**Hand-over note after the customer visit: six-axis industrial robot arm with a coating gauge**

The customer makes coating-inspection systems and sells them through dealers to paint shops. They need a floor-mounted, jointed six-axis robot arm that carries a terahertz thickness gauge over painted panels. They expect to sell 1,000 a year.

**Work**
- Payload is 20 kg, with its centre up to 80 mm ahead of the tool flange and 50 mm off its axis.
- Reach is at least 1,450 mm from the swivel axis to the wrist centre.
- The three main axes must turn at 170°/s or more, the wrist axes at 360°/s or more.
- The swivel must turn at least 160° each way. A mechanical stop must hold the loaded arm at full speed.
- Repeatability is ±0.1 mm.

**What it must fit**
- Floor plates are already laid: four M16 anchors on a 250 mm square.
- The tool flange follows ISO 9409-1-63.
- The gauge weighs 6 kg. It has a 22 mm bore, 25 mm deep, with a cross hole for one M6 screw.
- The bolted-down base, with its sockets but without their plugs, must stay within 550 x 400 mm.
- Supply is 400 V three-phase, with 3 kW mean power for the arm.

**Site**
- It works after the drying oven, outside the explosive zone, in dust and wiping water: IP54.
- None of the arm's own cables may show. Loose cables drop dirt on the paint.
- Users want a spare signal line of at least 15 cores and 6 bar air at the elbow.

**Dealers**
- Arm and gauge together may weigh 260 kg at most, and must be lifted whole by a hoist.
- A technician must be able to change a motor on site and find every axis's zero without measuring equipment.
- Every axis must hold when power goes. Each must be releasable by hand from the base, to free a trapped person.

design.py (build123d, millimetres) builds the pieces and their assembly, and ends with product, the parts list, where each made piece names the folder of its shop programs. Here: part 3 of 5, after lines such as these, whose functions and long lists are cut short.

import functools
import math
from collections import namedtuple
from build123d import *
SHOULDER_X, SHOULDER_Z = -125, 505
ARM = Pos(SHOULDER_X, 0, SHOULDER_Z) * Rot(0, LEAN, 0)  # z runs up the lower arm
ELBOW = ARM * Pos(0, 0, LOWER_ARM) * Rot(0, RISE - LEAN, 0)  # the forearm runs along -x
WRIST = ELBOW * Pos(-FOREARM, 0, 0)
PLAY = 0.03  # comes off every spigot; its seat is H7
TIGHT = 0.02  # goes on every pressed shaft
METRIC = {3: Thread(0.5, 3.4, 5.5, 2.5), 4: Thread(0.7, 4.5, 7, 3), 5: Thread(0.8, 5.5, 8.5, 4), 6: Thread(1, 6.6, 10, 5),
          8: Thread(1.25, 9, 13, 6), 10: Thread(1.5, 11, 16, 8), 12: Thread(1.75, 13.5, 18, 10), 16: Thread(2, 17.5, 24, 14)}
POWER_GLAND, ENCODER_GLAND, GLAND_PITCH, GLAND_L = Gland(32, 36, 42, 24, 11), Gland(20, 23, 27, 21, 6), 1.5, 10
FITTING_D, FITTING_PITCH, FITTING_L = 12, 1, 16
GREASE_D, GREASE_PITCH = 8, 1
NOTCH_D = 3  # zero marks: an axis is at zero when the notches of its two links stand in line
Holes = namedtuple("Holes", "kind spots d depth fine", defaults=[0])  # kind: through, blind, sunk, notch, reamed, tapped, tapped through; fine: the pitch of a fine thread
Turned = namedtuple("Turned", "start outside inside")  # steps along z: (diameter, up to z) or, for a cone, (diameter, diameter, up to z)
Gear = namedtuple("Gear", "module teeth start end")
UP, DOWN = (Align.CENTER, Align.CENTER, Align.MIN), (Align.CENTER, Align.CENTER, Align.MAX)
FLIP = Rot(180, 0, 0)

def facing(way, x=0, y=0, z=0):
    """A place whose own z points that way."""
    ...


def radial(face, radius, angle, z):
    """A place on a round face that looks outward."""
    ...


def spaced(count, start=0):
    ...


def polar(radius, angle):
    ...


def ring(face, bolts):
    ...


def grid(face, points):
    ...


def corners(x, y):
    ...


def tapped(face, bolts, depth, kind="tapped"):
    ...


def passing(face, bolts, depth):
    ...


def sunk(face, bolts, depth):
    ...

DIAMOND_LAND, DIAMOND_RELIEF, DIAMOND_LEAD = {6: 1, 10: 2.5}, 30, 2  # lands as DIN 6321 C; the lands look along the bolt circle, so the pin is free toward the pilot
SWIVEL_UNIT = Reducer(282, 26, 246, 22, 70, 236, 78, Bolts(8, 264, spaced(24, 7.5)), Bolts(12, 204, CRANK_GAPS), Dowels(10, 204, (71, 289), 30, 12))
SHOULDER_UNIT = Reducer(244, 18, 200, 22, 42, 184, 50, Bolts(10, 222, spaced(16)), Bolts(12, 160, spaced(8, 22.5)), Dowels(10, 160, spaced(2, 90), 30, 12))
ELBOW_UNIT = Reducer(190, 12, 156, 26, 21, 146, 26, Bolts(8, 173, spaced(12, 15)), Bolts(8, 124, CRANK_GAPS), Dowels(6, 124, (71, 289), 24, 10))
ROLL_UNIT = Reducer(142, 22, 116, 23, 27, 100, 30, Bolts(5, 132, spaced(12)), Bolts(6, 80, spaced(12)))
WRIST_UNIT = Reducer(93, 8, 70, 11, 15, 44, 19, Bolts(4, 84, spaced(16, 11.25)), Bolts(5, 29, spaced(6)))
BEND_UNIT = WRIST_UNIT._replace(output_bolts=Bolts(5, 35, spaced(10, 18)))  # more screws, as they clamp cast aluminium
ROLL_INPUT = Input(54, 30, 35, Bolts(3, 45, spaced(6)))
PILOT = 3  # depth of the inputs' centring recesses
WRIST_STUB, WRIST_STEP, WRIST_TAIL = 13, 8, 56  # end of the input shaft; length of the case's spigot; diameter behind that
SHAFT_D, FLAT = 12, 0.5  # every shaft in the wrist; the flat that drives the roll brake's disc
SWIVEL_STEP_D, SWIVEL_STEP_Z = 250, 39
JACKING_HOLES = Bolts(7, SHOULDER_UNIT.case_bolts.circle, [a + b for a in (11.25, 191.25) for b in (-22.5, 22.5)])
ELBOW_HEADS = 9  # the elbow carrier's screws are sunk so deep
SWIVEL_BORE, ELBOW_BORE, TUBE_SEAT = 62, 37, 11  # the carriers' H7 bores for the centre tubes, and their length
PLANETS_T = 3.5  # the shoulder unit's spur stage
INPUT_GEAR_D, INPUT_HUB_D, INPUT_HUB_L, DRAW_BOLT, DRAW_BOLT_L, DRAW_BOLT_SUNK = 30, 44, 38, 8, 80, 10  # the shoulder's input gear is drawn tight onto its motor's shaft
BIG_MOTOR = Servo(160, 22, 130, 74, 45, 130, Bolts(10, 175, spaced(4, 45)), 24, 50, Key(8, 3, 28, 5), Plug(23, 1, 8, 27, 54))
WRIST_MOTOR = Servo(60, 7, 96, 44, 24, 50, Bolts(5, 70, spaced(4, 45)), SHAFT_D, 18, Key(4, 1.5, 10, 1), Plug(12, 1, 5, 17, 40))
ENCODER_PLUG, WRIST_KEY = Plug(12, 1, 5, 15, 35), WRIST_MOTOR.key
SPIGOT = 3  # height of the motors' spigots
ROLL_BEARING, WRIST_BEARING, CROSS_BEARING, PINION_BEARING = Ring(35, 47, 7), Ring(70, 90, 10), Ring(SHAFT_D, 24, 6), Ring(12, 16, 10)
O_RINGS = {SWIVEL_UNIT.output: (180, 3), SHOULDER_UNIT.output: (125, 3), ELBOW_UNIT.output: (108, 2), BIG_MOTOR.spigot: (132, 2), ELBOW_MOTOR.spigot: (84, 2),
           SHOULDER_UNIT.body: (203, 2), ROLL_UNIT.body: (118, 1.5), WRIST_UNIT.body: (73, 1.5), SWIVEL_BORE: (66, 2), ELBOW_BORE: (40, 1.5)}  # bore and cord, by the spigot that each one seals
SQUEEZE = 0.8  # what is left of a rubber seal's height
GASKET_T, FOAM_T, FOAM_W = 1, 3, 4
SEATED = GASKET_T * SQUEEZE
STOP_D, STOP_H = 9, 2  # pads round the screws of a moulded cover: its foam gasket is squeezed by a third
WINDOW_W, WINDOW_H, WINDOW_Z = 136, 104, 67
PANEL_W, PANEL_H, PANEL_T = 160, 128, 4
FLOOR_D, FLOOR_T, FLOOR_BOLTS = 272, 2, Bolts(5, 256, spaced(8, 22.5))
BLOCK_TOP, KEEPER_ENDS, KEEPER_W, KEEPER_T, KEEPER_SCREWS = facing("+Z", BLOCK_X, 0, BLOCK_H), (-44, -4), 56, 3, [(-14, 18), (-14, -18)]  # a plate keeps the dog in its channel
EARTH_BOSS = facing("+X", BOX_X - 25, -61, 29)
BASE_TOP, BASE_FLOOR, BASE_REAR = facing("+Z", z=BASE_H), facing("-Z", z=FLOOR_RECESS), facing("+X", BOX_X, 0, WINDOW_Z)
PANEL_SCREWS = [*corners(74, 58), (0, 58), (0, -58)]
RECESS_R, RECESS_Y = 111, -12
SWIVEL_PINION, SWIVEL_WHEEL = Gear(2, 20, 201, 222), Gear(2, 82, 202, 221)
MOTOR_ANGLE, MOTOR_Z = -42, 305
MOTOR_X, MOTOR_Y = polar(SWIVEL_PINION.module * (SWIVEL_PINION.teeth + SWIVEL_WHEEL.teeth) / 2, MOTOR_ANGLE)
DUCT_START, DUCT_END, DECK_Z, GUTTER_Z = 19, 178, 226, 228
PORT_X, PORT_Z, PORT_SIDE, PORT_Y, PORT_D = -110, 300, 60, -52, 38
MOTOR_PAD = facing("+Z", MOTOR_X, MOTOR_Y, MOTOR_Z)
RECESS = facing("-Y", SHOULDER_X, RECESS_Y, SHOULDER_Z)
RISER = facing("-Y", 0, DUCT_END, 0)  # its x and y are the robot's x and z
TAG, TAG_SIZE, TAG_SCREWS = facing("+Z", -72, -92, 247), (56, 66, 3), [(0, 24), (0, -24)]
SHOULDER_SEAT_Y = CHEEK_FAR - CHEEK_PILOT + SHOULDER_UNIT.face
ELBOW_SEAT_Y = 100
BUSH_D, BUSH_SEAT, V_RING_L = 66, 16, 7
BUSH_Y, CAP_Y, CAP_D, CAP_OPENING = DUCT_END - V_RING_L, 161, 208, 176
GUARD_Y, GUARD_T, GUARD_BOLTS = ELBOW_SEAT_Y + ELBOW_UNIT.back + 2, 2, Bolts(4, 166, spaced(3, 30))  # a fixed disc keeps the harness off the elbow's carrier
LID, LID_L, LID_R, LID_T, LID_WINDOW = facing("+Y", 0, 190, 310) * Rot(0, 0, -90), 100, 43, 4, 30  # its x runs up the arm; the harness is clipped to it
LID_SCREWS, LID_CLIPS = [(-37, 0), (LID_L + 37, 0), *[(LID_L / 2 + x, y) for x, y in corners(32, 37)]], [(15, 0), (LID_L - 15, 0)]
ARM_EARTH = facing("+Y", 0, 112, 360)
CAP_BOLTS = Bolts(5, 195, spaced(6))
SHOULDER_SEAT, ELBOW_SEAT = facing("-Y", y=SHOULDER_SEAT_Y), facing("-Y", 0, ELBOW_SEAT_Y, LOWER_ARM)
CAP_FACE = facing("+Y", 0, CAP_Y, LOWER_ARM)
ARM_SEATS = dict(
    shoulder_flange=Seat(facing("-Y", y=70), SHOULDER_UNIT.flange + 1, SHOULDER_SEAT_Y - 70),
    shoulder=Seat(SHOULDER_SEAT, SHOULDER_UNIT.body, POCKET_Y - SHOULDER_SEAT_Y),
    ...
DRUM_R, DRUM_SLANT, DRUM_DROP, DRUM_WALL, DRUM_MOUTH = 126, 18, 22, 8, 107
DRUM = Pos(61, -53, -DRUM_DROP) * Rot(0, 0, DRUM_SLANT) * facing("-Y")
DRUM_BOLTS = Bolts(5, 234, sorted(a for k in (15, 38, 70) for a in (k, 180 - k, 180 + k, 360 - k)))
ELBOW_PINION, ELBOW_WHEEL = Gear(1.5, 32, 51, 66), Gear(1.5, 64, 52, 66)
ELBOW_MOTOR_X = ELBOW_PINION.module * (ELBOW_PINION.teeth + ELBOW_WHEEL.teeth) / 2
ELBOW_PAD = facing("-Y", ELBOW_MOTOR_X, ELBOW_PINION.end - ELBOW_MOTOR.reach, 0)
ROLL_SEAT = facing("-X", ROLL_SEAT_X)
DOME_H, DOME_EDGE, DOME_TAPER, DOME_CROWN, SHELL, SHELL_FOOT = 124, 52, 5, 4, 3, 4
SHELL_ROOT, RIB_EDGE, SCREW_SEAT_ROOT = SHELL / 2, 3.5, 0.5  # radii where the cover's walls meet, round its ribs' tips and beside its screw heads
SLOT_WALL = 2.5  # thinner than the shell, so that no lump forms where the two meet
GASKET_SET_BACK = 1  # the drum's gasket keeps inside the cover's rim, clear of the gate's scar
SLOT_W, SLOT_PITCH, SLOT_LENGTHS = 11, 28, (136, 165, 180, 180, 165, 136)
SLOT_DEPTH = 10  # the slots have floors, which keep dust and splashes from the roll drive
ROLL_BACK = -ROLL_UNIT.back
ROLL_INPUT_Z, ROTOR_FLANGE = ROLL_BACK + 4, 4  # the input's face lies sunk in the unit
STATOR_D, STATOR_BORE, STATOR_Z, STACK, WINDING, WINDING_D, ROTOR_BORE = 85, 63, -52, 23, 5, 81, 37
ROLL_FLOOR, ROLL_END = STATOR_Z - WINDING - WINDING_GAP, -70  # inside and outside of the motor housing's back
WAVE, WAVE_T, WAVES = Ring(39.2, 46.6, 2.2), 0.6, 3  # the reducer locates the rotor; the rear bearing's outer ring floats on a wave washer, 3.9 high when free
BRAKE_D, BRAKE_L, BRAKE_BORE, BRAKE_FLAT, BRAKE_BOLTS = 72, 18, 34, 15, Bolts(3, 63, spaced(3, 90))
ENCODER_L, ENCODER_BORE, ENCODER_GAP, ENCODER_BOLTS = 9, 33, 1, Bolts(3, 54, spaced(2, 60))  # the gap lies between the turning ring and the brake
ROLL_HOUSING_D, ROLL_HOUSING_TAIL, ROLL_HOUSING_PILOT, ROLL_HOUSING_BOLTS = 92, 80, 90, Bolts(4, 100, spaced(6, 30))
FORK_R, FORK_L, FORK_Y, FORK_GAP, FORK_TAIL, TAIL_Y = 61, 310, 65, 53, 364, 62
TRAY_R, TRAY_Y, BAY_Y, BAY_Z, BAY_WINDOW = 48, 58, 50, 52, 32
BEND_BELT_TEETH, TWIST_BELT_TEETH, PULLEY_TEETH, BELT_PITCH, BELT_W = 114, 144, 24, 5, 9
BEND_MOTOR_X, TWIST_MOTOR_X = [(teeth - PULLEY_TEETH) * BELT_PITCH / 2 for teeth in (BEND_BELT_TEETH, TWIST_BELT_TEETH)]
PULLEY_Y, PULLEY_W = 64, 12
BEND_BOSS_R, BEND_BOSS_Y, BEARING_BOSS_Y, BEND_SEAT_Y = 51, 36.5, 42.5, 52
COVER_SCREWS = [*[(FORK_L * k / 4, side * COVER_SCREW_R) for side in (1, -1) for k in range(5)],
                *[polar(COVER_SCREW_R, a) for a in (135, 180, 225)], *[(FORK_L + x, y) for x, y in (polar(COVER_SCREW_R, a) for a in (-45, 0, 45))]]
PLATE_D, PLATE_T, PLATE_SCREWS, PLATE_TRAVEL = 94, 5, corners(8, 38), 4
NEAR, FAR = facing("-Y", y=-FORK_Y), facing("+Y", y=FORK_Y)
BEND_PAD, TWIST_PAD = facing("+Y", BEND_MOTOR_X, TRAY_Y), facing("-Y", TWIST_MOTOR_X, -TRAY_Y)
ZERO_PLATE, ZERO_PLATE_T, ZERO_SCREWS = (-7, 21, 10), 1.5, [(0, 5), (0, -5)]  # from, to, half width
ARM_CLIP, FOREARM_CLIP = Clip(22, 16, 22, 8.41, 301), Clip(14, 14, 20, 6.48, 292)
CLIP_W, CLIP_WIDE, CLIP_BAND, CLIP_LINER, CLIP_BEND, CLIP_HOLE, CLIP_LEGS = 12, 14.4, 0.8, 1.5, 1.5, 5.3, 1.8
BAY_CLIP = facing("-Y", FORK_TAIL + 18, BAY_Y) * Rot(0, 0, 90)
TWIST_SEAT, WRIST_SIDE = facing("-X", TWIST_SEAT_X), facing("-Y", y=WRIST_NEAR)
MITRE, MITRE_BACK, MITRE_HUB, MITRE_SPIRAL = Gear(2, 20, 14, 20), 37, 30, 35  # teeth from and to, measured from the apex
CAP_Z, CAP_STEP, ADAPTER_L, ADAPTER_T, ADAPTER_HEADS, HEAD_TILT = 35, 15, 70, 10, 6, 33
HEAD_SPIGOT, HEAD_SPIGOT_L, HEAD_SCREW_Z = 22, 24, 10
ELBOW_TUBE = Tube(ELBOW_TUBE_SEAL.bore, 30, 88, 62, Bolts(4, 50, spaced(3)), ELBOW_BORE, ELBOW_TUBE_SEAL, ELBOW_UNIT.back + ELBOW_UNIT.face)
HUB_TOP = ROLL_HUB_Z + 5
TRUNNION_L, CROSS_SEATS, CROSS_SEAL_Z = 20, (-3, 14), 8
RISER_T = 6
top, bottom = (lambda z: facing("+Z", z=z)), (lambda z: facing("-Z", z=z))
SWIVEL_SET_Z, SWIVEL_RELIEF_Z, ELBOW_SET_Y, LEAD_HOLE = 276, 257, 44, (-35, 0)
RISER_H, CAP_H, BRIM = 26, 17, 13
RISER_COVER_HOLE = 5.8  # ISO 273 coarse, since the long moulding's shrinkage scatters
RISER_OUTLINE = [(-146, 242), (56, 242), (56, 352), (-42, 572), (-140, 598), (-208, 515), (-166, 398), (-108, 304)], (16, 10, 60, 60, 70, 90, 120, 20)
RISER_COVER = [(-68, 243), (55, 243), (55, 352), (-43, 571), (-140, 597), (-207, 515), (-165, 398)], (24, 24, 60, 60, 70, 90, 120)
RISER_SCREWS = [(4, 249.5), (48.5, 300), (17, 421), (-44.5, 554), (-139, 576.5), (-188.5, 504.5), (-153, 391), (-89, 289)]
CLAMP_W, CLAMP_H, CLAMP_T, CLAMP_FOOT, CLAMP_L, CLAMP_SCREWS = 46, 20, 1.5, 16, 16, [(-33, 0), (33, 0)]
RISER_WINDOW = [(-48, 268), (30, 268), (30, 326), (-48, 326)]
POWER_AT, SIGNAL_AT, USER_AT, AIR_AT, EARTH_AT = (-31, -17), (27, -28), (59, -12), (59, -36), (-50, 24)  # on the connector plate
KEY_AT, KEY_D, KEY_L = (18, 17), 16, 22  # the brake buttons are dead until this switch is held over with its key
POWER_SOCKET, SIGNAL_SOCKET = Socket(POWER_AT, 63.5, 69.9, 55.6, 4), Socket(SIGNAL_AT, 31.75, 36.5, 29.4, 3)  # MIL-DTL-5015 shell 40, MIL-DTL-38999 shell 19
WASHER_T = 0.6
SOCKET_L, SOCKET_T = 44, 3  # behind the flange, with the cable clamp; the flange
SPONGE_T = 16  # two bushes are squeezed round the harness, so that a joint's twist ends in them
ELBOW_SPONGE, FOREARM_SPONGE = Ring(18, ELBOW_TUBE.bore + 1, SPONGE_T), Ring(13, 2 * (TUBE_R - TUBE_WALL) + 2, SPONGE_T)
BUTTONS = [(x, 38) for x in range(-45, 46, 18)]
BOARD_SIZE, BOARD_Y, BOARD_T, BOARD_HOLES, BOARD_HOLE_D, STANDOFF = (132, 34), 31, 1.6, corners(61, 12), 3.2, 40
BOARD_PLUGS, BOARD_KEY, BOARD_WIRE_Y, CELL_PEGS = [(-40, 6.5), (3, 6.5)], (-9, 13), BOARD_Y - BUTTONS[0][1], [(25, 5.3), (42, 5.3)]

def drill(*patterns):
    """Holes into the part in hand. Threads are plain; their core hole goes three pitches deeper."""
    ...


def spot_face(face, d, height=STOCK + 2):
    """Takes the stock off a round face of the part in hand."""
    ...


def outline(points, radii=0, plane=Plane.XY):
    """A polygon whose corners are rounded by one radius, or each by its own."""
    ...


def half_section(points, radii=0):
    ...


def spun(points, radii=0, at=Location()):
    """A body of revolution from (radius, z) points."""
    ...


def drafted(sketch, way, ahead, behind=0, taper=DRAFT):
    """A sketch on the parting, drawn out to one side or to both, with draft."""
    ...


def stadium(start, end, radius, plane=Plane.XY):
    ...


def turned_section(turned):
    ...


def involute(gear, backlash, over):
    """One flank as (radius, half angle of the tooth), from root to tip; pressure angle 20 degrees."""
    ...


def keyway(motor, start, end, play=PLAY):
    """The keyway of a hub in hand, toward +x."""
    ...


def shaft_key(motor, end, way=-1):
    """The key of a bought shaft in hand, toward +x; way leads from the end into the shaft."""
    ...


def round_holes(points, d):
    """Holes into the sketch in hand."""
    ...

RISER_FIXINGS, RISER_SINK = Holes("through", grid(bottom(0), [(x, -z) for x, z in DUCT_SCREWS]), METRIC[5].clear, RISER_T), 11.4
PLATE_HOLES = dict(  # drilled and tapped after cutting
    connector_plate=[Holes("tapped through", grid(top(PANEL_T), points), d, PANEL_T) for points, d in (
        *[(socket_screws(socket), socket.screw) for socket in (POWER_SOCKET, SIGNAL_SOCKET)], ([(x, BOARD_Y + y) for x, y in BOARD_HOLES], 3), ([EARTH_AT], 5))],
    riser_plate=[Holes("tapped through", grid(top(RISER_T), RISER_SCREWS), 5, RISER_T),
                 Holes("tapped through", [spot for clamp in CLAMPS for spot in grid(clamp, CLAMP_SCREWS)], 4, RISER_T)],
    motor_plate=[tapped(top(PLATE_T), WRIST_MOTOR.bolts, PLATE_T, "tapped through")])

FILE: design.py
def connector_plate_outline():
    with BuildSketch() as flat:
        RectangleRounded(PANEL_W, PANEL_H, 6)
        round_holes(PANEL_SCREWS, METRIC[5].clear)
        for socket in (POWER_SOCKET, SIGNAL_SOCKET):
            round_holes([socket.at], socket.d + 0.6)
        round_holes([*BUTTONS, USER_AT, AIR_AT], FITTING_D + 0.3)
        round_holes([KEY_AT], KEY_D + 0.3)
    return flat.sketch


def make_connector_plate():
    with BuildPart() as plate:
        extrude(connector_plate_outline(), amount=PANEL_T)
        drill(*PLATE_HOLES["connector_plate"])
    return plate.part


def make_panel_gasket():
    with BuildPart() as gasket:
        with BuildSketch():
            RectangleRounded(PANEL_W, PANEL_H, 6)
            RectangleRounded(WINDOW_W, WINDOW_H, 8, mode=Mode.SUBTRACT)
            round_holes(PANEL_SCREWS, METRIC[5].clear)
        extrude(amount=GASKET_T)
    return gasket.part


def floor_plate_outline():
    with BuildSketch() as flat:
        Circle(FLOOR_D / 2)
        round_holes(ring(Location(), FLOOR_BOLTS), METRIC[5].clear)
    return flat.sketch


def make_floor_plate():
    with BuildPart() as plate:
        extrude(floor_plate_outline(), amount=FLOOR_T)
    return plate.part


def dog_keeper_outline():
    with BuildSketch() as flat:
        with Locations((sum(KEEPER_ENDS) / 2, 0)):
            RectangleRounded(KEEPER_ENDS[1] - KEEPER_ENDS[0], KEEPER_W, 4)
        round_holes(KEEPER_SCREWS, METRIC[5].clear)
    return flat.sketch


def make_dog_keeper():
    with BuildPart() as keeper:
        extrude(dog_keeper_outline(), amount=KEEPER_T)
    return keeper.part


def sponge_outline(sponge):  # slit with a knife to go round the harness
    with BuildSketch() as flat:
        Circle(sponge.d / 2)
        round_holes([(0, 0)], sponge.bore)
    return flat.sketch


def make_elbow_sponge():
    with BuildPart() as sponge:
        extrude(sponge_outline(ELBOW_SPONGE), amount=SPONGE_T)
    return sponge.part


def make_forearm_sponge():
    with BuildPart() as sponge:
        extrude(sponge_outline(FOREARM_SPONGE), amount=SPONGE_T)
    return sponge.part


def riser_plate_outline():
    with BuildSketch() as flat:
        add(outline(*RISER_OUTLINE))
        add(outline(RISER_WINDOW, 10), mode=Mode.SUBTRACT)
        round_holes([(SHOULDER_X, SHOULDER_Z)], BUSH_D - 2)
    return flat.sketch


def make_riser_plate():
    with BuildPart() as plate:
        extrude(riser_plate_outline(), amount=RISER_T)
        drill(*PLATE_HOLES["riser_plate"])
        with Locations(*RISER_FIXINGS.spots):
            CounterSinkHole(RISER_FIXINGS.d / 2, RISER_SINK / 2, RISER_T, 90)
    return plate.part


def elbow_guard_outline():
    with BuildSketch() as flat:
        Circle(CAP_OPENING / 2 - 0.5)
        round_holes([(0, 0)], ELBOW_TUBE.flange + 4)
        round_holes(ring(Location(), GUARD_BOLTS), METRIC[GUARD_BOLTS.size].clear)
    return flat.sketch


def make_elbow_guard():
    with BuildPart() as guard:
        extrude(elbow_guard_outline(), amount=GUARD_T)
    return guard.part


def arm_lid_outline():
    with BuildSketch() as flat:
        add(stadium(0, LID_L, LID_R))
        round_holes([*LID_SCREWS, *[(x, y - ARM_CLIP.screw) for x, y in LID_CLIPS]], METRIC[5].clear)
    return flat.sketch


def make_arm_lid():
    with BuildPart() as lid:
        extrude(arm_lid_outline(), amount=LID_T)
    return lid.part


def make_lid_gasket():
    with BuildPart() as gasket:
        with BuildSketch():
            add(arm_lid_outline())
            add(stadium(0, LID_L, LID_WINDOW), mode=Mode.SUBTRACT)
        extrude(amount=GASKET_T)
    return gasket.part


def zero_plate_outline():
    start, end, half = ZERO_PLATE
    with BuildSketch() as flat:
        add(outline([(start, -half), (end, -half), (end, half), (start, half)], 2))
        round_holes([(end + 0.3, 0)], NOTCH_D)
        round_holes(ZERO_SCREWS, METRIC[3].clear)
    return flat.sketch


def make_zero_plate():
    with BuildPart() as plate:
        extrude(zero_plate_outline(), amount=ZERO_PLATE_T)
    return plate.part


def make_harness_clamp():
    inner, outer, end = CLAMP_W / 2, CLAMP_W / 2 + CLAMP_T, CLAMP_W / 2 + CLAMP_T + CLAMP_FOOT
    half = [((inner, CLAMP_H), CLAMP_T), ((inner, 0), 2 * CLAMP_T), ((end, 0), 0), ((end, CLAMP_T), 0), ((outer, CLAMP_T), CLAMP_T), ((outer, CLAMP_H + CLAMP_T), 2 * CLAMP_T)]
    whole = half + [((-x, z), radius) for (x, z), radius in half[::-1]]
    with BuildPart() as clamp:
        extrude(outline([point for point, _ in whole], [radius for _, radius in whole], Plane.XZ), amount=CLAMP_L / 2, both=True)
        drill(Holes("through", grid(top(CLAMP_T), CLAMP_SCREWS), METRIC[4].clear, CLAMP_T))
    return clamp.part


def motor_plate_outline():
    with BuildSketch() as flat:
        Circle(PLATE_D / 2)
        Circle(WRIST_MOTOR.spigot / 2 + 0.2, mode=Mode.SUBTRACT)
        with Locations(*PLATE_SCREWS):  # slots to tension the belt
            SlotCenterToCenter(PLATE_TRAVEL, METRIC[5].clear, mode=Mode.SUBTRACT)
    return flat.sketch


def make_motor_plate():
    with BuildPart() as plate:
        extrude(motor_plate_outline(), amount=PLATE_T)
        drill(*PLATE_HOLES["motor_plate"])
    return plate.part


def rating_plate_outline():
    with BuildSketch() as flat:
        RectangleRounded(*TAG_SIZE[:2], 3)
        round_holes(TAG_SCREWS, METRIC[4].clear)
    return flat.sketch


def make_rating_plate():
    with BuildPart() as plate:
        extrude(rating_plate_outline(), amount=TAG_SIZE[2])
    return plate.part


def make_side_gasket():
    with BuildPart() as gasket:
        with BuildSketch():
            add(stadium(0, FORK_L, FORK_R - 0.5))
            add(stadium(0, FORK_L, TRAY_R), mode=Mode.SUBTRACT)
            round_holes(COVER_SCREWS, METRIC[4].clear)
        extrude(amount=GASKET_T)
    return gasket.part

def make_brake_board():
    with BuildPart() as board:
        with BuildSketch():
            Rectangle(*BOARD_SIZE)
            round_holes(BOARD_HOLES + CELL_PEGS, BOARD_HOLE_D)
        extrude(amount=BOARD_T)
    return board.part


# ================================================================ moulded covers: each is its skin less its room and its openings
def dome(wall):
    apex, edge = (0, DOME_H - wall), (DRUM_R - DOME_TAPER - wall, DOME_H - DOME_CROWN - wall)
    with BuildPart() as body:
        with BuildSketch(Plane.XZ) as section:
            with BuildLine():
                Polyline(apex, (0, 0), (DRUM_R - wall, 0), edge)
                TangentArc(apex, edge, tangent=(1, 0))
            make_face()
            fillet(section.vertices().sort_by_distance((*edge, 0))[0], DOME_EDGE - wall)
        revolve(axis=Axis.Z)
    return body.part


def screw_channels(wall):
    r = DRUM_BOLTS.circle / 2
    channel = drafted(stadium(r, r + 30, 4.8 + wall, Plane.XY.offset(0 if wall else SHELL_FOOT)), "+Z", DOME_H, taper=-1.1)
    if not wall:
        channel = channel.fillet(SCREW_SEAT_ROOT, channel.edges().group_by(Axis.Z)[0])
    return [Rot(0, 0, angle) * channel for angle in DRUM_BOLTS.angles]


def cover_slots(wall):
    """The six slots in the dome's end, or the ribs that they make inside it."""
    with BuildPart() as slots:
        for k, length in enumerate(SLOT_LENGTHS):
            slot = stadium(-(length - SLOT_W) / 2, (length - SLOT_W) / 2, SLOT_W / 2 - 0.7 + wall, Plane.XY.offset(DOME_H - 42))
            add(Pos((k - (len(SLOT_LENGTHS) - 1) / 2) * SLOT_PITCH, 0) * Rot(0, 0, 90) * drafted(slot, "+Z", 44, taper=-1))
        add(dome(SLOT_DEPTH + wall), mode=Mode.SUBTRACT)
        fillet(slots.edges(Select.NEW), RIB_EDGE if wall else SHELL_ROOT)
    return slots.part


def stop_pads(screws):
    return [spun([(0, 0), (STOP_D / 2, 0), (STOP_D / 2 - 0.1, -STOP_H), (0, -STOP_H)], at=spot) for spot in screws]


def elbow_cover_forms():
    with BuildPart() as skin:
        add(dome(0))
        add([*screw_channels(0), cover_slots(0)], mode=Mode.SUBTRACT)
        add(stop_pads(ring(Location(), DRUM_BOLTS)))
    with BuildPart() as room:
        add(dome(SHELL))
        add([*screw_channels(SHELL), cover_slots(SLOT_WALL)], mode=Mode.SUBTRACT)
        fillet(room.edges(Select.NEW).filter_by(lambda edge: edge.center().Z > SHELL), SHELL_ROOT)
    with BuildPart() as openings:
        with Locations(*ring(top(-STOP_H), DRUM_BOLTS)):
            Cylinder(METRIC[5].clear / 2, STOP_H + SHELL_FOOT + 1, align=UP)
    return skin.part, room.part, openings.part


def brimmed_forms(rim, crown, height, screws, hole=METRIC[5].clear):
    """A shallow shell on a flat brim."""
    with BuildPart() as skin:
        add(drafted(crown(0), "+Z", height, taper=3))
        fillet(skin.edges().group_by(Axis.Z)[-1], 8)
        add(drafted(rim, "+Z", SHELL))
        fillet(skin.faces().filter_by(Plane.XY).sort_by(Axis.Z)[1].inner_wires()[0].edges(), SHELL / 2)
        add(stop_pads(screws))
    with BuildPart() as room:
        add(Pos(0, 0, -1) * drafted(crown(SHELL), "+Z", height - SHELL + 1, taper=3))
        fillet(room.edges().group_by(Axis.Z)[-1], 8 - SHELL)
    with BuildPart() as openings:
        with Locations(*[spot * top(-STOP_H) for spot in screws]):
            Cylinder(hole / 2, STOP_H + SHELL + 1, align=UP)
    return skin.part, room.part, openings.part


def inset(sketch, amount):
    with BuildSketch() as smaller:
        add(sketch)
        offset(amount=-amount)
    return smaller.sketch


def disc(d):
    with BuildSketch() as sketch:
        Circle(d / 2)
    return sketch.sketch


def riser_rim():
    return outline([(x, -z) for x, z in RISER_COVER[0]], RISER_COVER[1])


def riser_cover_forms():
    rim = riser_rim()
    return brimmed_forms(rim, lambda wall: inset(rim, BRIM + wall), RISER_H, [Pos(x, -z) for x, z in RISER_SCREWS], RISER_COVER_HOLE)


def arm_cap_forms():
    return brimmed_forms(disc(CAP_D), lambda wall: disc(CAP_D - 2 * (BRIM + wall)), CAP_H, ring(Location(), CAP_BOLTS))


def moulded(skin, room, openings):
    with BuildPart() as cover:
        add(skin)
        add(room, mode=Mode.SUBTRACT)
        add(openings, mode=Mode.SUBTRACT)
    return cover.part


def make_elbow_cover():
    return moulded(*elbow_cover_forms())


def make_riser_cover():
    return moulded(*riser_cover_forms())


def make_arm_cap():
    return moulded(*arm_cap_forms())


def brim_gasket(rim):
    """A foam strip under a cover's wall, inside its screws."""
    with BuildPart() as gasket:
        with BuildSketch():
            add(inset(rim, BRIM - SHELL / 2))
            add(inset(rim, BRIM - SHELL / 2 + FOAM_W), mode=Mode.SUBTRACT)
        extrude(amount=FOAM_T)
    return gasket.part


def make_riser_gasket():
    return brim_gasket(riser_rim())


def make_cap_gasket():
    return brim_gasket(disc(CAP_D))


def make_drum_gasket():
    with BuildPart() as gasket:
        with BuildSketch():
            Circle(DRUM_R - GASKET_SET_BACK)
            Circle(DRUM_MOUTH + 1, mode=Mode.SUBTRACT)
            round_holes(ring(Location(), DRUM_BOLTS), STOP_D + 0.5)
        extrude(amount=FOAM_T)
    return gasket.part


# ================================================================ bought parts, to their catalogue sizes
def stepped(start, outside, inside=()):
    with BuildPart() as body:
        revolve(turned_section(Turned(start, outside, inside)), Axis.Z)
    return body.part


def plain_holes(face, bolts, depth):
    """The threads of a bought part."""
    return tapped(face, bolts, depth, "blind")


tube_threads = lambda unit, tube: plain_holes(bottom(-unit.back), tube.bolts, 9)
input_threads = lambda unit, shaft: plain_holes(top(unit.face), shaft.bolts, 12.5)
UNIT_THREADS = dict(
    shoulder_carrier=plain_holes(top(SHOULDER_UNIT.face), SHOULDER_UNIT.output_bolts, 23),
    roll_case=plain_holes(bottom(ROLL_BACK), ROLL_HOUSING_BOLTS, 12),
    roll_output=plain_holes(top(ROLL_UNIT.face), ROLL_UNIT.output_bolts, 13),
    roll_input=plain_holes(bottom(ROLL_INPUT_Z), ROLL_INPUT.bolts, 5.5),
    main_shaft=Holes("blind", [top(BIG_MOTOR.reach)], DRAW_BOLT, 19),  # DIN 332 D
    roll_brake=plain_holes(top(BRAKE_L), ENCODER_BOLTS, 7),
    twist_output=plain_holes(top(WRIST_UNIT.face), WRIST_UNIT.output_bolts, 11),
    bend_output=plain_holes(top(BEND_UNIT.face), BEND_UNIT.output_bolts, 11),
    standoff=Holes("blind", [top(STANDOFF)], 3, 8))


@functools.cache
def make_screw(size, length, kind="cap"):
    """ISO 4762, 7380, 10642 or 4026."""
    head, key, r = METRIC[size].head / 2, METRIC[size].key, size / 2
    shank = [(0, -length), (r * 0.8, -length), (r, -length + r * 0.2)]
    height, key, rest = {"cap": (size, key, [(r, 0), (head, 0), (head, size * 0.9), (head - size * 0.1, size)]),
                         "button": (0.55 * size, 0.62 * size, [(r, 0), (0.95 * size, 0), (0.95 * size, 0.1 * size), (0.75 * size, 0.38 * size), (0.42 * size, 0.55 * size)]),
                         "countersunk": (0, 0.6 * size, [(r, -0.62 * size), (1.12 * size, 0)]),
                         "set": (0, size / 2, [(r, 0)])}[kind]
    with BuildPart() as screw:
        revolve(half_section([*shank, *rest, (0, height)]), Axis.Z)
        with BuildSketch(Plane.XY.offset(height)):
            RegularPolygon(key / 2, 6, major_radius=False)
        extrude(amount=-size * 0.4, mode=Mode.SUBTRACT)
    return screw.part


def make_dowel(d, length):
    return stepped(0, [(d, length)])


def make_diamond_pin(dowels):
    """A round shank, and a head that is relieved to two lands on its y."""
    r, land = (dowels.size - PLAY) / 2, DIAMOND_LAND[dowels.size] / 2
    y = math.sqrt(r ** 2 - land ** 2)
    flank = [(land, -y), (land + y * math.tan(math.radians(DIAMOND_RELIEF)), 0), (land, y), (land, r + 1), (r + 1, r + 1), (r + 1, -r - 1), (land, -r - 1)]
    with BuildPart() as pin:
        add(stepped(0, [(dowels.size, dowels.pressed), (2 * r, dowels.length - DIAMOND_LEAD), (2 * r, 2 * r - DIAMOND_LEAD, dowels.length)]))
        for angle in spaced(2):
            extrude(Rot(0, 0, angle) * outline(flank, 0, Plane.XY.offset(dowels.pressed)), amount=dowels.length, dir=(0, 0, 1), mode=Mode.SUBTRACT)
    return pin.part


def make_bearing_ring(bearing, outer):
    """The balls are drawn as a ridge on the inner ring, which runs in the outer ring's groove"""
    land, w = bearing.bore + (bearing.d - bearing.bore) * 0.3, bearing.width
    balls, gap = (land + bearing.d) / 2, 0.05 * outer
    race = [(land + 2 * gap, w / 3 - gap), (balls + 2 * gap, 2 * w / 3 + gap), (land + 2 * gap, w)]
    return stepped(0, [(bearing.d, w)], race) if outer else stepped(0, race, [(bearing.bore, w)])


def make_seal(seal):
    """A rotary shaft seal, its open side up."""
    r, big, w = seal.bore / 2, seal.d / 2, seal.width
    lip, rim = min(3, 0.45 * (big - r)), min(2, 0.3 * (big - r))
    return spun([(r + lip / 2, 0), (big - 0.5, 0), (big, 0.6), (big, w), (big - rim, w), (big - rim, 0.3 * w), (r + lip, 0.3 * w), (r + lip, 0.9 * w), (r + lip / 2, 0.9 * w), (r, 0.7 * w), (r + lip / 2, 0.3 * w)])


def make_needle_bearing():
    return stepped(0, [(PINION_BEARING.d + TIGHT, PINION_BEARING.width)], [(PINION_BEARING.bore, PINION_BEARING.width)])


def make_wave_washer():
    """As it is pressed, with its troughs on z = 0."""
    lift = (WAVE.width - WAVE_T) / 2
    rims = [Edge.make_spline([(*polar(d / 2, a), lift * (1 + math.cos(math.radians(WAVES * a)))) for a in spaced(36)], periodic=True) for d in (WAVE.bore, WAVE.d)]
    with BuildPart() as washer:
        extrude(Face.make_surface_from_curves(*rims), amount=WAVE_T, dir=(0, 0, 1))
    return washer.part


def make_clip_band(clip):
    """Its lower leg lies on z = 0, toward +x; the bundle runs along y."""
    loop, bend = clip.d / 2 + CLIP_LINER + CLIP_BAND / 2, CLIP_BEND + CLIP_BAND / 2  # to the middle of the band
    middle, leg = loop + CLIP_BAND / 2, CLIP_LEGS - CLIP_BAND / 2
    fall = math.degrees(math.asin((middle - leg - bend) / (loop + bend)))
    knee, _ = polar(loop + bend, fall)
    with BuildPart() as band:
        with BuildLine(Plane.XZ) as path:
            Line((clip.end, CLIP_BAND / 2), (0, CLIP_BAND / 2))
            CenterArc((0, middle), loop, -90, -270 - fall)
            CenterArc((knee, leg + bend), bend, 180 - fall, 90 + fall)
            Line((knee, leg), (clip.end, leg))
        with BuildSketch(Plane((clip.end, 0, CLIP_BAND / 2), x_dir=(0, 1, 0), z_dir=(-1, 0, 0))):
            Rectangle(CLIP_W, CLIP_BAND)
        sweep(path=path.line)
        drill(Holes("through", grid(top(CLIP_LEGS), [(clip.screw, 0)]), CLIP_HOLE, CLIP_LEGS))
        fillet(band.edges().filter_by(Axis.Z).group_by(Axis.X)[-1], 0.4 * CLIP_W)
    return band.part


def make_clip_liner(clip):
    """A rubber channel that grips the band's edges; the screw presses its lips flat."""
    with BuildPart() as liner:
        with BuildSketch(Plane.YZ) as channel:
            with Locations((0, CLIP_LINER / 2)):
                Rectangle(CLIP_WIDE, 2 * CLIP_BAND + CLIP_LINER)
            with Locations((0, CLIP_BAND / 2)):
                Rectangle(CLIP_W + 0.1, CLIP_BAND + 0.1, mode=Mode.SUBTRACT)
            with Locations((0, -0.5)):
                Rectangle(CLIP_W - 4, 1.2, mode=Mode.SUBTRACT)
        extrude(amount=clip.run)
        revolve(channel.sketch, axis=Axis((0, 0, clip.d / 2 + CLIP_LINER + CLIP_BAND), (0, 1, 0)), revolution_arc=clip.arc)
        split(bisect_by=Plane.XY)
    return liner.part


def make_v_ring():
    """Stretched over the shoulder bush; its lip presses on the riser plate."""
    r, lip = BUSH_D / 2, V_RING_L + 0.3
    return spun([(r - 0.8, 0), (r + 3, 0), (r + 5, 4), (r + 1.5, 4.4), (r + 5, lip - 1), (r + 5, lip), (r + 4, lip), (r - 0.8, 5)])


def make_o_ring(spigot):
    bore, cord = O_RINGS[spigot]
    with BuildPart() as o_ring:
        Torus((bore + cord) / 2, cord / 2)
    return o_ring.part


def o_ring_seat(face, spigot):
    return face * Pos(0, 0, -O_RINGS[spigot][1] * SQUEEZE / 2)


def o_ring_groove(face, spigot):
    bore, cord = O_RINGS[spigot]
    inner, outer = bore / 2 - 0.15 * cord, bore / 2 + 1.15 * cord
    add(spun([(inner, 0), (outer, 0), (outer, -cord * SQUEEZE), (inner, -cord * SQUEEZE)], at=face), mode=Mode.SUBTRACT)


def carrier_d(unit):
    return unit.output - (4 if unit is ELBOW_UNIT else 8)  # the elbow's leaves a rim round its sunk screw heads


def make_cycloidal_case(unit, port=None):
    """port: angle and height of the hole by which old grease leaves it."""
    inner = carrier_d(unit) + 0.1
    step = [(SWIVEL_STEP_D, SWIVEL_STEP_Z)] * (unit is SWIVEL_UNIT)
    with BuildPart() as case:
        add(stepped(-unit.back, [(unit.body - PLAY, 0), (unit.flange, unit.thick), *step, (unit.body - PLAY, unit.front)],
                    [(inner, -unit.back + 4), (inner + 5, -unit.back + 14), (inner, unit.front - 14), (inner + 5, unit.front - 4), (inner, unit.front)]))  # two angular contact races
        drill(passing(top(unit.thick), unit.case_bolts, unit.thick))
        if port:
            drill(Holes("through", [radial(Location(), unit.body / 2, *port)], 5, (unit.body - inner) / 2))
        else:
            drill(plain_holes(top(unit.thick), JACKING_HOLES, 10))
            o_ring_groove(bottom(0), unit.body)
    return case.part


def make_cycloidal_carrier(unit, shaft=None, tube=None):
    d = carrier_d(unit)
    inside = [(tube.pilot, -unit.back + TUBE_SEAT), (shaft.bore + 12.1, unit.face - 13), (shaft.d + 1, unit.face)] if shaft else [(INPUT_GEAR_D + 3, unit.face)]
    with BuildPart() as carrier:
        add(stepped(-unit.back + (0 if shaft else PLANETS_T), [(d, -unit.back + 4.05), (d + 4.9, -unit.back + 13.95), (d, unit.front - 13.95), (d + 4.9, unit.front - 4.05), (d, unit.front + 0.5), (unit.output - PLAY, unit.face)], inside))
        if shaft:
            drill(passing(top(unit.face), unit.output_bolts, unit.face + unit.back), tube_threads(unit, tube))
            o_ring_groove(bottom(-unit.back), tube.pilot)
        else:
            drill(UNIT_THREADS["shoulder_carrier"])
        if unit is ELBOW_UNIT:
            drill(sunk(bottom(-unit.back), unit.output_bolts, ELBOW_HEADS))
        drill(Holes("reamed", ring(top(unit.face), unit.dowels), unit.dowels.size, unit.dowels.pressed))
        o_ring_groove(top(unit.face), unit.output)
    return carrier.part


def make_cycloidal_input(unit, shaft):
    with BuildPart() as hollow:
        add(stepped(-unit.back + TUBE_SEAT + 0.05, [(shaft.bore + 12, unit.face - 12.95), (shaft.d, unit.face)], [(shaft.bore, unit.face - PILOT), (shaft.pilot, unit.face)]))
        drill(input_threads(unit, shaft))
    return hollow.part


def make_shoulder_planets():
    """The three spur gears round the input gear are drawn as one disc"""
    back = -SHOULDER_UNIT.back
    return stepped(back, [(carrier_d(SHOULDER_UNIT) - 1, back + PLANETS_T - 0.05)], [(INPUT_GEAR_D + 0.1, back + PLANETS_T - 0.05)])


def make_shoulder_input():
    """The input gear. It is a light press on the motor's shaft and its key, and a bolt through it draws it onto the shaft's end."""
    start, tip = -SHOULDER_UNIT.back, SHOULDER_SEAT_Y - RECESS_Y - BIG_MOTOR.reach
    with BuildPart() as gear:
        add(stepped(start, [(INPUT_GEAR_D, SHOULDER_UNIT.face + 1), (INPUT_HUB_D, tip + INPUT_HUB_L)],
                    [(METRIC[DRAW_BOLT].head + 1, start + DRAW_BOLT_SUNK), (METRIC[DRAW_BOLT].clear, tip), (BIG_MOTOR.shaft - PLAY - TIGHT, tip + INPUT_HUB_L)]))
        keyway(BIG_MOTOR, tip + 2, tip + INPUT_HUB_L, 0)
    return gear.part


def make_roll_case():
    unit = ROLL_UNIT
    with BuildPart() as case:
        add(stepped(-unit.back, [(unit.body - PLAY, 0), (unit.flange, unit.thick), (unit.body, unit.front)],
                    [(ROLL_HOUSING_PILOT, -unit.back + 2.5), (ROLL_INPUT.d + 1, -16), (88.1, -14), (93.1, -4), (88.1, 8), (unit.output + 0.1, 12), (108.1, 24), (unit.output + 0.1, unit.front)]))  # two roller races
        drill(passing(top(unit.thick), unit.case_bolts, unit.thick), UNIT_THREADS["roll_case"])
        o_ring_groove(bottom(0), unit.body)
    return case.part


def make_roll_output():
    unit = ROLL_UNIT
    with BuildPart() as output:
        add(stepped(-15.5, [(88, -13.95), (93, -4.05), (88, 8.05), (unit.output - PLAY, 12.05), (108, 23.95), (unit.output - PLAY, unit.face)], [(ROLL_INPUT.d + 1, -11), (42.1, 14), (ROLL_INPUT.bore, unit.face)]))
        drill(UNIT_THREADS["roll_output"])
    return output.part


def make_roll_input():
    with BuildPart() as hollow:
        add(stepped(ROLL_INPUT_Z, [(ROLL_INPUT.d, -11.05), (42, 13.95)], [(ROLL_INPUT.pilot, ROLL_INPUT_Z + PILOT), (ROLL_INPUT.bore, 13.95)]))
        drill(UNIT_THREADS["roll_input"])
    return hollow.part


def make_wrist_case():
    unit = WRIST_UNIT
    with BuildPart() as case:
        add(stepped(-unit.back, [(WRIST_TAIL, -WRIST_STEP), (unit.body - PLAY, 0), (unit.flange, unit.thick), (unit.body - PLAY, unit.front)],
                    [(SHAFT_D + 0.05, -7), (50, 4), (58.1, 12), (unit.output + 0.1, unit.front)]))
        drill(passing(top(unit.thick), unit.case_bolts, unit.thick))
        for face in (bottom(0), top(unit.thick)):
            o_ring_groove(face, unit.body)
    return case.part


def make_wrist_output(threads):
    unit = WRIST_UNIT
    with BuildPart() as output:
        add(stepped(-6, [(49, 4.05), (58, 11.95), (unit.output - PLAY, unit.face)], [(46, 3), (0, unit.face)]))
        drill(threads)
    return output.part


def make_wrist_input(collar=0):
    end = -WRIST_UNIT.back - collar - WRIST_STUB
    with BuildPart() as generator:
        add(stepped(end, [*[(SHAFT_D - PLAY, end + WRIST_STUB), (16, -WRIST_UNIT.back - 0.5)] * bool(collar), (SHAFT_D - PLAY, -6.95), (20, -5), (45, 2.95)]))
        shaft_key(WRIST_MOTOR, end, 1)
    return generator.part


def motor_bays(motor):
    """Diameter of the windings' room; where the windings start and end, and where the brake ends."""
    return round(motor.side * 0.72), -motor.plate - 2, -round(motor.length * 0.66), -motor.length + 6


def motor_sockets(motor):
    """Mouths of the power and the encoder socket: straight on the big motors, angled toward the back on the others"""
    if motor is BIG_MOTOR:
        return [facing("+X", motor.side / 2 + 9, y, -48) for y in (-30, 0)]
    out, apart, z = (9, 10, -30) if motor is WRIST_MOTOR else (16, 13, -40)
    return [facing("-Z", motor.side / 2 + out, side * apart, z) for side in (-1, 1)]


def make_plug(plug):
    """A keyed plug with its coupling ring; z = 0 is the socket's mouth."""
    return stepped(-plug.grip, [(plug.d, 8), (plug.d - 2, plug.length - 8), (plug.d - 2, plug.d * 0.6, plug.length)], [(plug.thread, 0), (0, plug.length)])


def make_motor_frame(motor):
    half, notch = motor.side / 2, motor.bolts.circle * math.sqrt(2) / 4 - METRIC[motor.bolts.size].head / 2 - 2
    bay, start, _, end = motor_bays(motor)
    tail = -motor.length - motor.cap_length
    with BuildPart() as frame:
        with BuildSketch():
            RectangleRounded(motor.side, motor.side, motor.side / 8)
        extrude(amount=-motor.plate)
        with BuildSketch(Plane.XY.offset(-motor.plate)):
            Rectangle(motor.side - 3, 2 * notch)
            Rectangle(2 * notch, motor.side - 3)
            Circle(half - 6)
        extrude(amount=motor.plate - motor.length)
        add(stepped(0, [(motor.spigot - PLAY, SPIGOT)]))
        add(spun([(0, -motor.length), (motor.cap / 2 + 1, -motor.length), (motor.cap / 2, tail), (0, tail)], (0, 0, 3, 0)))
        if motor is BIG_MOTOR:
            for angle in spaced(4):
                with Locations(Rot(0, 0, angle)):
                    with Locations((half, 4, -motor.plate)):  # sunk panel, and the pocket of a tie bolt
                        Box(11, 52, 82, align=DOWN, mode=Mode.SUBTRACT)
                    with Locations((half - 7, 8 - notch, -motor.length)):
                        Box(15, 17, 40, mode=Mode.SUBTRACT)
                    with Locations((half - 8, 8 - notch, -motor.length + 20)):
                        Cylinder(5, 7, align=DOWN)
            with Locations((0, 0, -motor.length)):
                Box(motor.cap + 4, motor.cap + 4, 10, align=DOWN)
                with Locations((-half + 20, 6)):  # brake terminal lid
                    Box(36, 2 * notch - 24, 12, align=DOWN)
            with Locations(*grid(bottom(-motor.length - 10), corners(motor.cap / 2 - 3, motor.cap / 2 - 3))):  # screw heads round the encoder's cap
                Cylinder(3.5, 3, align=UP)
            with Locations(facing("-Y", 0, -half, -motor.plate / 2)):  # rating plate
                Box(half, motor.plate - 6, 2, align=UP)
            drill(Holes("blind", [spot for angle in spaced(4) for spot in grid(Rot(0, 0, angle) * facing("+X", half - 1.5), [(-45, -38), (47, -58)])], 6, 6),
                  Holes("blind", grid(bottom(-motor.length), [(25, 70), (-25, -70)]), 6, 6),
                  Holes("blind", [Rot(0, 0, angle) * facing("-Z", half - 6, 56, -motor.plate) for angle in spaced(4)], 6, 12))  # beside the flange's screws
        for mouth, plug in zip(motor_sockets(motor), (motor.plug, ENCODER_PLUG)):
            with Locations(mouth):
                Cylinder(plug.thread / 2, 19 if motor is BIG_MOTOR else 10, align=DOWN)
            if motor is not BIG_MOTOR:
                x, y, z = mouth.position
                with Locations((half - 3, y, z + plug.grip + 1)):  # the socket's elbow
                    Box(x - half + 3 + plug.thread / 2 + 1, plug.thread + 2, 12, align=(Align.MIN, Align.CENTER, Align.MIN))
        add(stepped(tail + 4, [(motor.cap - 8, -motor.length - 2), (motor.shaft + 0.05, end), (bay, start), (motor.shaft + 0.05, SPIGOT + 2)]), mode=Mode.SUBTRACT)
        drill(passing(top(0), motor.bolts, motor.plate))
        if motor.spigot in O_RINGS:
            o_ring_groove(top(0), motor.spigot)
    return frame.part


def make_motor_stator(motor):
    bay, start, middle, _ = motor_bays(motor)
    return stepped(middle, [(bay, start - 1)], [(bay * 0.58 + 1.5, start - 1)])


def make_motor_rotor(motor):
    bay, start, middle, _ = motor_bays(motor)
    with BuildPart() as rotor:
        add(stepped(-motor.length - 12, [(motor.shaft - PLAY, middle + 3), (bay * 0.58, start - 0.05), (motor.shaft - PLAY, motor.reach)]))
        shaft_key(motor, motor.reach)
        if motor is BIG_MOTOR:
            drill(UNIT_THREADS["main_shaft"])
    return rotor.part


def make_motor_brake(motor):
    bay, _, middle, end = motor_bays(motor)
    return stepped(end, [(bay - 4, middle - 3)], [(motor.shaft + 1, middle - 3)])


def make_motor_encoder(motor):
    """Absolute, at most 37 across."""
    d, back = min(37, motor.cap - 10), -motor.length - min(30, motor.cap_length - 6)
    return stepped(back, [(d, -motor.length - 2)], [(0, -motor.length - 13), (motor.shaft + 1, -motor.length - 2)])


def make_roll_stator():
    return stepped(-WINDING, [(WINDING_D, 0), (STATOR_D, STACK), (WINDING_D, STACK + WINDING)], [(STATOR_BORE + 3, 0), (STATOR_BORE, STACK), (STATOR_BORE + 3, STACK + WINDING)])


def make_roll_magnets():
    return stepped(-2, [(STATOR_BORE - 1.2, STACK + 2)], [(ROTOR_BORE, STACK + 2)])


def make_roll_brake():
    with BuildPart() as brake:
        add(stepped(0, [(BRAKE_D, BRAKE_L)], [(WAVE.bore - 2, 1.5), (55, 6.5), (42, BRAKE_L)]))
        drill(sunk(top(BRAKE_L), BRAKE_BOLTS, 4), passing(top(BRAKE_L), BRAKE_BOLTS, BRAKE_L), UNIT_THREADS["roll_brake"])
        with Locations((LEAD_HOLE[0] - 4, 0)):  # channel for the motor's lead
            Box(16, 8, 2 * BRAKE_L + 2, mode=Mode.SUBTRACT)
    return brake.part


def make_roll_brake_disc():
    """It floats on the shaft's flat, so that the armature clamps it on both faces."""
    with BuildPart() as disc:
        add(stepped(1.8, [(54, 6.2), (41, 12)], [(BRAKE_BORE, 12)]))
        with Locations((BRAKE_BORE / 2 - FLAT + PLAY, 0, BRAKE_L - BRAKE_FLAT + 0.5)):  # the flat in its bore
            Box(2, 10, 8, align=(Align.MIN, Align.CENTER, Align.MIN))
    return disc.part


def make_roll_encoder():
    with BuildPart() as reader:
        add(stepped(0, [(52, ENCODER_L)], [(45, ENCODER_L)]))
        with Locations(*ring(Location(), ENCODER_BOLTS)):
            Cylinder(4.4, ENCODER_L, align=UP)
        drill(passing(top(ENCODER_L), ENCODER_BOLTS, ENCODER_L))
    return reader.part


def make_roll_encoder_ring():
    return stepped(ENCODER_GAP, [(44, ENCODER_L)], [(ENCODER_BORE, ENCODER_L)])


PULLEY_R = PULLEY_TEETH * BELT_PITCH / (2 * math.pi)
BELT_LAND, BELT_TOOTH, BELT_BACK = 0.57, 1.95, 1.2
PULLEY_SET = Holes("blind", [facing("+X", PULLEY_R, 0, PULLEY_W / 2)], 3, PULLEY_R - 4)
MITRE_SET = Holes("blind", [facing("+X", MITRE_HUB / 2, 0, MITRE_BACK - 6)], 5, MITRE_HUB / 2 - 4)


def make_pulley():
    """HTD 5M with two flanges; a keyway on +x, and a set screw that bears on the key."""
    with BuildPart() as pulley:
        with BuildSketch(Plane.XY.offset(1.2)):
            Circle(PULLEY_R - BELT_LAND)
            with PolarLocations(PULLEY_R - BELT_LAND, PULLEY_TEETH):
                SlotOverall(4.4, 3.2, mode=Mode.SUBTRACT)
        extrude(amount=PULLEY_W - 2.4)
        with Locations((0, 0, 0), (0, 0, PULLEY_W - 1.2)):
            Cylinder(PULLEY_R + 2.4, 1.2, align=UP)
        drill(Holes("through", [top(PULLEY_W)], SHAFT_D, PULLEY_W), PULLEY_SET)
        keyway(WRIST_MOTOR, 0, PULLEY_W)
    return pulley.part


def make_belt(span):
    """HTD 5M round two equal pulleys; its teeth are drawn along the straight runs."""
    with BuildPart() as belt:
        with BuildSketch():
            add(stadium(0, span, PULLEY_R + BELT_BACK))
            add(stadium(0, span, PULLEY_R - BELT_LAND), mode=Mode.SUBTRACT)
            with Locations(*[(x, side * (PULLEY_R - BELT_LAND)) for x in range(3 * BELT_PITCH, round(span) - 2 * BELT_PITCH, BELT_PITCH) for side in (1, -1)]):
                Rectangle(2.6, 2 * BELT_TOOTH - 1)
        extrude(amount=BELT_W / 2, both=True)
    return belt.part


def make_mitre_gear(hand):
    """Spiral bevel gear, 1 to 1; its apex is the origin, its hub looks up. hand: 1 for right, -1 for left."""
    flank = involute(Gear(MITRE.module, round(MITRE.teeth * math.sqrt(2)), 0, 0), 0.25, 0)
    back_r = MITRE.module * round(MITRE.teeth * math.sqrt(2)) / 2
    on_cone = lambda r, across, k: Vector(MITRE.end + (r - back_r) / math.sqrt(2), across, MITRE.end - (r - back_r) / math.sqrt(2)) * k
    side = [(back_r - 1.6 * MITRE.module, flank[0][0] * math.radians(flank[0][1]))] + [(r, r * math.radians(half)) for r, half in flank[1:]]
    toe, root = MITRE.start / MITRE.end, on_cone(back_r - 1.25 * MITRE.module, 0, 1)
    lean = lambda k: Rot(0, 0, hand * math.degrees(math.sqrt(2) * math.tan(math.radians(MITRE_SPIRAL)) * math.log(k)))
    tooth = Solid.make_loft([lean(k) * Wire.make_polygon([on_cone(r, w, k) for r, w in side] + [on_cone(r, -w, k) for r, w in side[::-1]]) for k in (toe, (toe + 1) / 2, 1)])
    with BuildPart() as gear:
        add(spun([(SHAFT_D / 2, root.Z * toe + 2), (root.X * toe - 2, root.Z * toe + 2), (root.X * toe, root.Z * toe), (root.X, root.Z), (MITRE_HUB / 2, root.Z + root.X - MITRE_HUB / 2), (MITRE_HUB / 2, MITRE_BACK), (SHAFT_D / 2, MITRE_BACK)]))
        add([Rot(0, 0, angle) * tooth for angle in spaced(MITRE.teeth)])
        drill(MITRE_SET)
        keyway(WRIST_MOTOR, 0, MITRE_BACK)
    return gear.part


def make_spacer():
    return stepped(0, [(15, 2)], [(SHAFT_D + 0.2, 2)])


def make_core_plug():
    return stepped(-8, [(PORT_D + TIGHT, -1)], [(0, -6), (PORT_D - 3, -1)])


def make_grease_nipple():
    with BuildPart() as nipple:
        add(stepped(-5.5, [(GREASE_D, 0), (8, 5, 6), (5, 6.5, 8), (6.5, 3.5, 10.5)], [(2, 10.5)]))
        with BuildSketch():
            RegularPolygon(4.5, 6, major_radius=False)
            Circle(2, mode=Mode.SUBTRACT)
        extrude(amount=3)
    return nipple.part


def make_gland(size):
    with BuildPart() as gland:
        add(stepped(-GLAND_L, [(size.d, 0), (size.flats - 1, size.height - 5), (size.flats - 1, size.flats - 7, size.height)], [(size.cable + 0.2, size.height)]))
        with BuildSketch():
            RegularPolygon(size.flats / 2, 6, major_radius=False)
            Circle(size.d / 2, mode=Mode.SUBTRACT)
        extrude(amount=5)
    return gland.part


def make_flange_socket(size):
    with BuildPart() as socket:
        with BuildSketch():
            RectangleRounded(size.side, size.side, 4)
            round_holes(corners(size.pitch / 2, size.pitch / 2), METRIC[size.screw].clear)
        extrude(amount=SOCKET_T)
        add(stepped(-SOCKET_L, [(size.d - 11, -16), (size.d, 20)], [(0, 6), (size.d - 5, 20)]))
        with Locations((0, size.d / 2 - 3, 6)):  # keying rib
            Box(3, 3, 13, align=UP)
    return socket.part


def make_fitting(height, way, mouth):
    """A small socket, or an air fitting with its open way."""
    with BuildPart() as fitting:
        add(stepped(-FITTING_L, [(FITTING_D, 0), (14, height)], [(way, height - 9), (mouth, height)]))
        with BuildSketch():
            RegularPolygon(7.5, 6, major_radius=False)
            Circle(6, mode=Mode.SUBTRACT)
        extrude(amount=4)
    return fitting.part


def make_button():
    return stepped(-FITTING_L, [(FITTING_D, 0), (14, 1.5), (9, 2.5)])


def make_key_switch():
    with BuildPart() as switch:
        add(stepped(-KEY_L, [(KEY_D, 0), (KEY_D + 3, 2.5), (12, 3.5)]))
        with Locations((0, 0, 3.5)):  # the keyhole
            Box(2, 7, 12, align=DOWN, mode=Mode.SUBTRACT)
    return switch.part


def make_nut(d, flats, height):
    with BuildPart() as nut:
        with BuildSketch():
            RegularPolygon(flats / 2, 6, major_radius=False, rotation=30)
            Circle(d / 2, mode=Mode.SUBTRACT)
        extrude(amount=height)
    return nut.part


def make_lock_washer():
    with BuildPart() as washer:
        with BuildSketch():
            Circle(5)
            round_holes([(0, 0)], 5.3)
            with PolarLocations(5, 12):
                Rectangle(2.4, 0.6, mode=Mode.SUBTRACT)
        extrude(amount=WASHER_T)
    return washer.part


def make_standoff():
    with BuildPart() as standoff:
        with BuildSketch():
            RegularPolygon(2.75, 6, major_radius=False)
        extrude(amount=STANDOFF)
        Cylinder(1.5, PANEL_T, align=DOWN)
        drill(UNIT_THREADS["standoff"])
    return standoff.part


# the gauge head, along its own x from the adapter: half width, bottom, top
HEAD_BODY = [(-14, 20, -2, 40), (-40, 31, -10, 46), (-62, 34, -14, 45), (-68, 34, -26, 44), (-130, 35, -35, 40), (-196, 31, -31, 34), (-238, 22, -23, 31)]
HEAD_SHELL = [(10, 9, 36, 46), (-8, 26, 28, 62), (-45, 37, 22, 72), (-100, 40, 16, 69), (-155, 38, 12, 59), (-200, 32, 12, 49), (-235, 19, 18, 37)]
HEAD_MOUNT = Rot(0, HEAD_TILT, 0) * facing("+X")
HEAD_SCREW = facing("+X", 15, 0, -HEAD_SCREW_Z)
HEAD_SEAMS, SEAM = [((-236, 5), (-92, 17)), ((-206, -26), (-62, -6))], 1  # along each side: under the upper panel, and over the bottom pan
PAN_SCREWS = [(-208, 29, -19), (-129, 35, -19), (-70, 34, -12)]  # x, half width, z
HEAD_FITTING, HEAD_FITTING_D = facing("-Y", -24, -21, 21), 8


@functools.cache
def gauge_case(under=0):
    with BuildPart() as case:
        loft([outline([(half - under, z0 + under), (half - under, z1), (under - half, z1), (under - half, z0 + under)], 8 - under, Plane.YZ.offset(x)) for x, half, z0, z1 in HEAD_BODY], ruled=True)
    return case.part


def make_gauge_body():
    with BuildPart() as seams:
        for (x0, z0), (x1, z1) in HEAD_SEAMS:
            extrude(outline([(x0, z0), (x1, z1), (x1, z1 + SEAM), (x0, z0 + SEAM)], 0, Plane.XZ), amount=40, both=True)
        add(gauge_case(SEAM), mode=Mode.SUBTRACT)
    with BuildPart() as body:
        add(gauge_case())
        add(seams.part, mode=Mode.SUBTRACT)
        with Locations(HEAD_MOUNT):
            Cylinder(18, 36, align=DOWN)
        for side, way in ((-1, "-Y"), (1, "+Y")):
            with Locations(*[facing(way, x, side * 36, 9) for x in (-50, -80)]):  # two round sockets
                Cylinder(12, 8, align=DOWN)
                Cylinder(9, 5, align=DOWN, mode=Mode.SUBTRACT)
            drill(Holes("blind", [facing(way, x, side * 36, z) for x, z in ((-224, 14), (-208, 15), (-166, 19), (-148, 20), (-161, -5), (-143, -4))], 5, 14))
            with Locations(*[facing(way, x, side * (half - 4), z) for x, half, z in PAN_SCREWS]):  # sunk screw heads
                Cylinder(3.5, 8, align=UP, mode=Mode.SUBTRACT)
                Cylinder(2.75, 3, align=UP)
        drill(Holes("blind", [HEAD_MOUNT], HEAD_SPIGOT, HEAD_SPIGOT_L + 1), Holes("through", [HEAD_MOUNT * HEAD_SCREW], METRIC[6].clear, 6),
              Holes("sunk", [HEAD_MOUNT * HEAD_SCREW * Pos(0, 0, 20)], METRIC[6].head + 1, 20))
        spot_face(HEAD_FITTING, HEAD_FITTING_D)
    return body.part


def make_gauge_shell():
    with BuildPart() as shell:
        for x, half, z0, z1 in HEAD_SHELL:
            with BuildSketch(Plane.YZ.offset(x)):
                with Locations((0, (z0 + z1) / 2)):
                    Ellipse(half, (z1 - z0) / 2)
        loft()
        split(bisect_by=Plane((0, 0, 36), z_dir=(-0.05, 0, 1)))
        add(gauge_case(), mode=Mode.SUBTRACT)
        x, half, z0, z1 = HEAD_SHELL[-2]
        with BuildSketch(Plane.YZ.offset(x)):  # seam behind the brow
            with Locations((0, (z0 + z1) / 2)):
                Ellipse(half + 4, (z1 - z0) / 2 + 4)
                Ellipse(half - SEAM, (z1 - z0) / 2 - SEAM, mode=Mode.SUBTRACT)
        extrude(amount=SEAM, mode=Mode.SUBTRACT)
        drill(Holes("blind", grid(top(66), [(-138 + x, y) for x, y in corners(9, 18)]), 4, 12))
    return shell.part


def make_gauge_nose():
    x, half, z0, z1 = HEAD_BODY[-1]
    face = facing("-X", x - 3, 0, 11)  # its y looks down
    with BuildPart() as nose:
        extrude(outline([(half - 2, z0 + 2), (half - 2, z1 - 1), (2 - half, z1 - 1), (2 - half, z0 + 2)], 7, Plane.YZ.offset(x)), amount=3, dir=(-1, 0, 0))
        with Locations(face):
            with Locations((0, -11)):  # seams: under the cap, and beside the middle strip
                Box(2 * half, SEAM, SEAM, align=DOWN, mode=Mode.SUBTRACT)
            with Locations((-12, 22), (12, 22)):
                Box(SEAM, 24, SEAM, align=DOWN, mode=Mode.SUBTRACT)
            with Locations(*corners(15, 7)):  # screw heads
                Cylinder(2, 1.5, align=UP)
        add(face * stepped(0, [(18, 4), (15, 20)], [(0, 12), (10, 20)]))
    return nose.part


def make_gauge_fitting():
    """Takes the tube for the optics' purge air."""
    return stepped(0, [(HEAD_FITTING_D, 7), (HEAD_FITTING_D + 1, 9)], [(0, 2), (4, 9)])


# ================================================================ where everything stands
up = lambda height: Pos(0, 0, height)
half_tooth = lambda teeth: Rot(0, 0, 180 / teeth)
PANEL = BASE_REAR * up(SEATED)

PANEL_FACE = PANEL * up(PANEL_T)
EARTH_POINTS = [PANEL * Pos(*EARTH_AT) * FLIP, EARTH_BOSS, ARM * ARM_EARTH]
BOARD = PANEL * Pos(0, BOARD_Y, -STANDOFF) * FLIP
SWIVEL_CARRIER, SWIVEL_GEAR = BASE_TOP * Rot(0, 0, MOTOR_ANGLE), Rot(0, 0, MOTOR_ANGLE)
SWIVEL_DRIVER = Pos(MOTOR_X, MOTOR_Y) * SWIVEL_GEAR * half_tooth(SWIVEL_PINION.teeth)
SWIVEL_MOTOR, SWIVEL_ROTOR, SWIVEL_LINER = MOTOR_PAD * FLIP, SWIVEL_DRIVER * up(MOTOR_Z) * FLIP, SWIVEL_CARRIER * up(-SWIVEL_UNIT.back)
SHOULDER, SHOULDER_CARRIER, SHOULDER_MOTOR = ARM * SHOULDER_SEAT, facing("-Y", SHOULDER_X, SHOULDER_SEAT_Y, SHOULDER_Z), RECESS * FLIP
RISER_BACK, RISER_LID = RISER * up(-RISER_T), facing("+Y", y=DUCT_END + RISER_T)
ELBOW_CASE, ELBOW_CARRIER, ELBOW_GEAR = ARM * ELBOW_SEAT, ELBOW * facing("-Y", y=ELBOW_SEAT_Y), ELBOW * facing("+Y")
ELBOW_DRIVER = ELBOW_GEAR * Pos(ELBOW_MOTOR_X, 0) * half_tooth(ELBOW_PINION.teeth)
ELBOW_FRAME, ELBOW_ROTOR, ELBOW_LINER = ELBOW * ELBOW_PAD * Rot(0, 180, 0) * Rot(0, 0, -90), ELBOW_DRIVER * up(ELBOW_PAD.position.Y), ELBOW_CARRIER * up(-ELBOW_UNIT.back)
ROLL = ELBOW * ROLL_SEAT
ROLL_BRAKE, ROLL_ENCODER, ROLL_LINER = ROLL * bottom(ROLL_END), ROLL * bottom(ROLL_END - BRAKE_L), ROLL * bottom(HUB_TOP)
BEND, TWIST, TRUNNION = WRIST * facing("-Y", y=BEND_SEAT_Y), WRIST * TWIST_SEAT, WRIST * WRIST_SIDE
MOTOR_PLATES = [WRIST * BEND_PAD, WRIST * TWIST_PAD]
WRIST_FRAMES = [MOTOR_PLATES[0] * Rot(0, 0, 180), MOTOR_PLATES[1]]
FAR_PLANE, NEAR_PLANE = WRIST * facing("+Y", y=PULLEY_Y), WRIST * facing("-Y", y=-PULLEY_Y)
PULLEYS = [FAR_PLANE, FAR_PLANE * Pos(BEND_MOTOR_X, 0), NEAR_PLANE, NEAR_PLANE * Pos(TWIST_MOTOR_X, 0)]
MITRES = [WRIST * facing("-Y"), WRIST * facing("-X") * half_tooth(MITRE.teeth)]
CROSS_BEARINGS, SIDE_BEARING = [TRUNNION * up(z) for z in CROSS_SEATS], WRIST * facing("+Y", y=-TRAY_Y)
SIDES = [WRIST * NEAR, WRIST * FAR]
BUSH, ARM_CAP, DRUM_FACE = ARM * ARM_SEATS["bush"].face, ARM * CAP_FACE, ELBOW * DRUM
ARM_LID = ARM * LID * up(SEATED)
ARM_CLIPS, FOREARM_CLIP_AT = [spot * FLIP * Rot(0, 0, 90) for spot in grid(ARM_LID, LID_CLIPS)], WRIST * BAY_CLIP
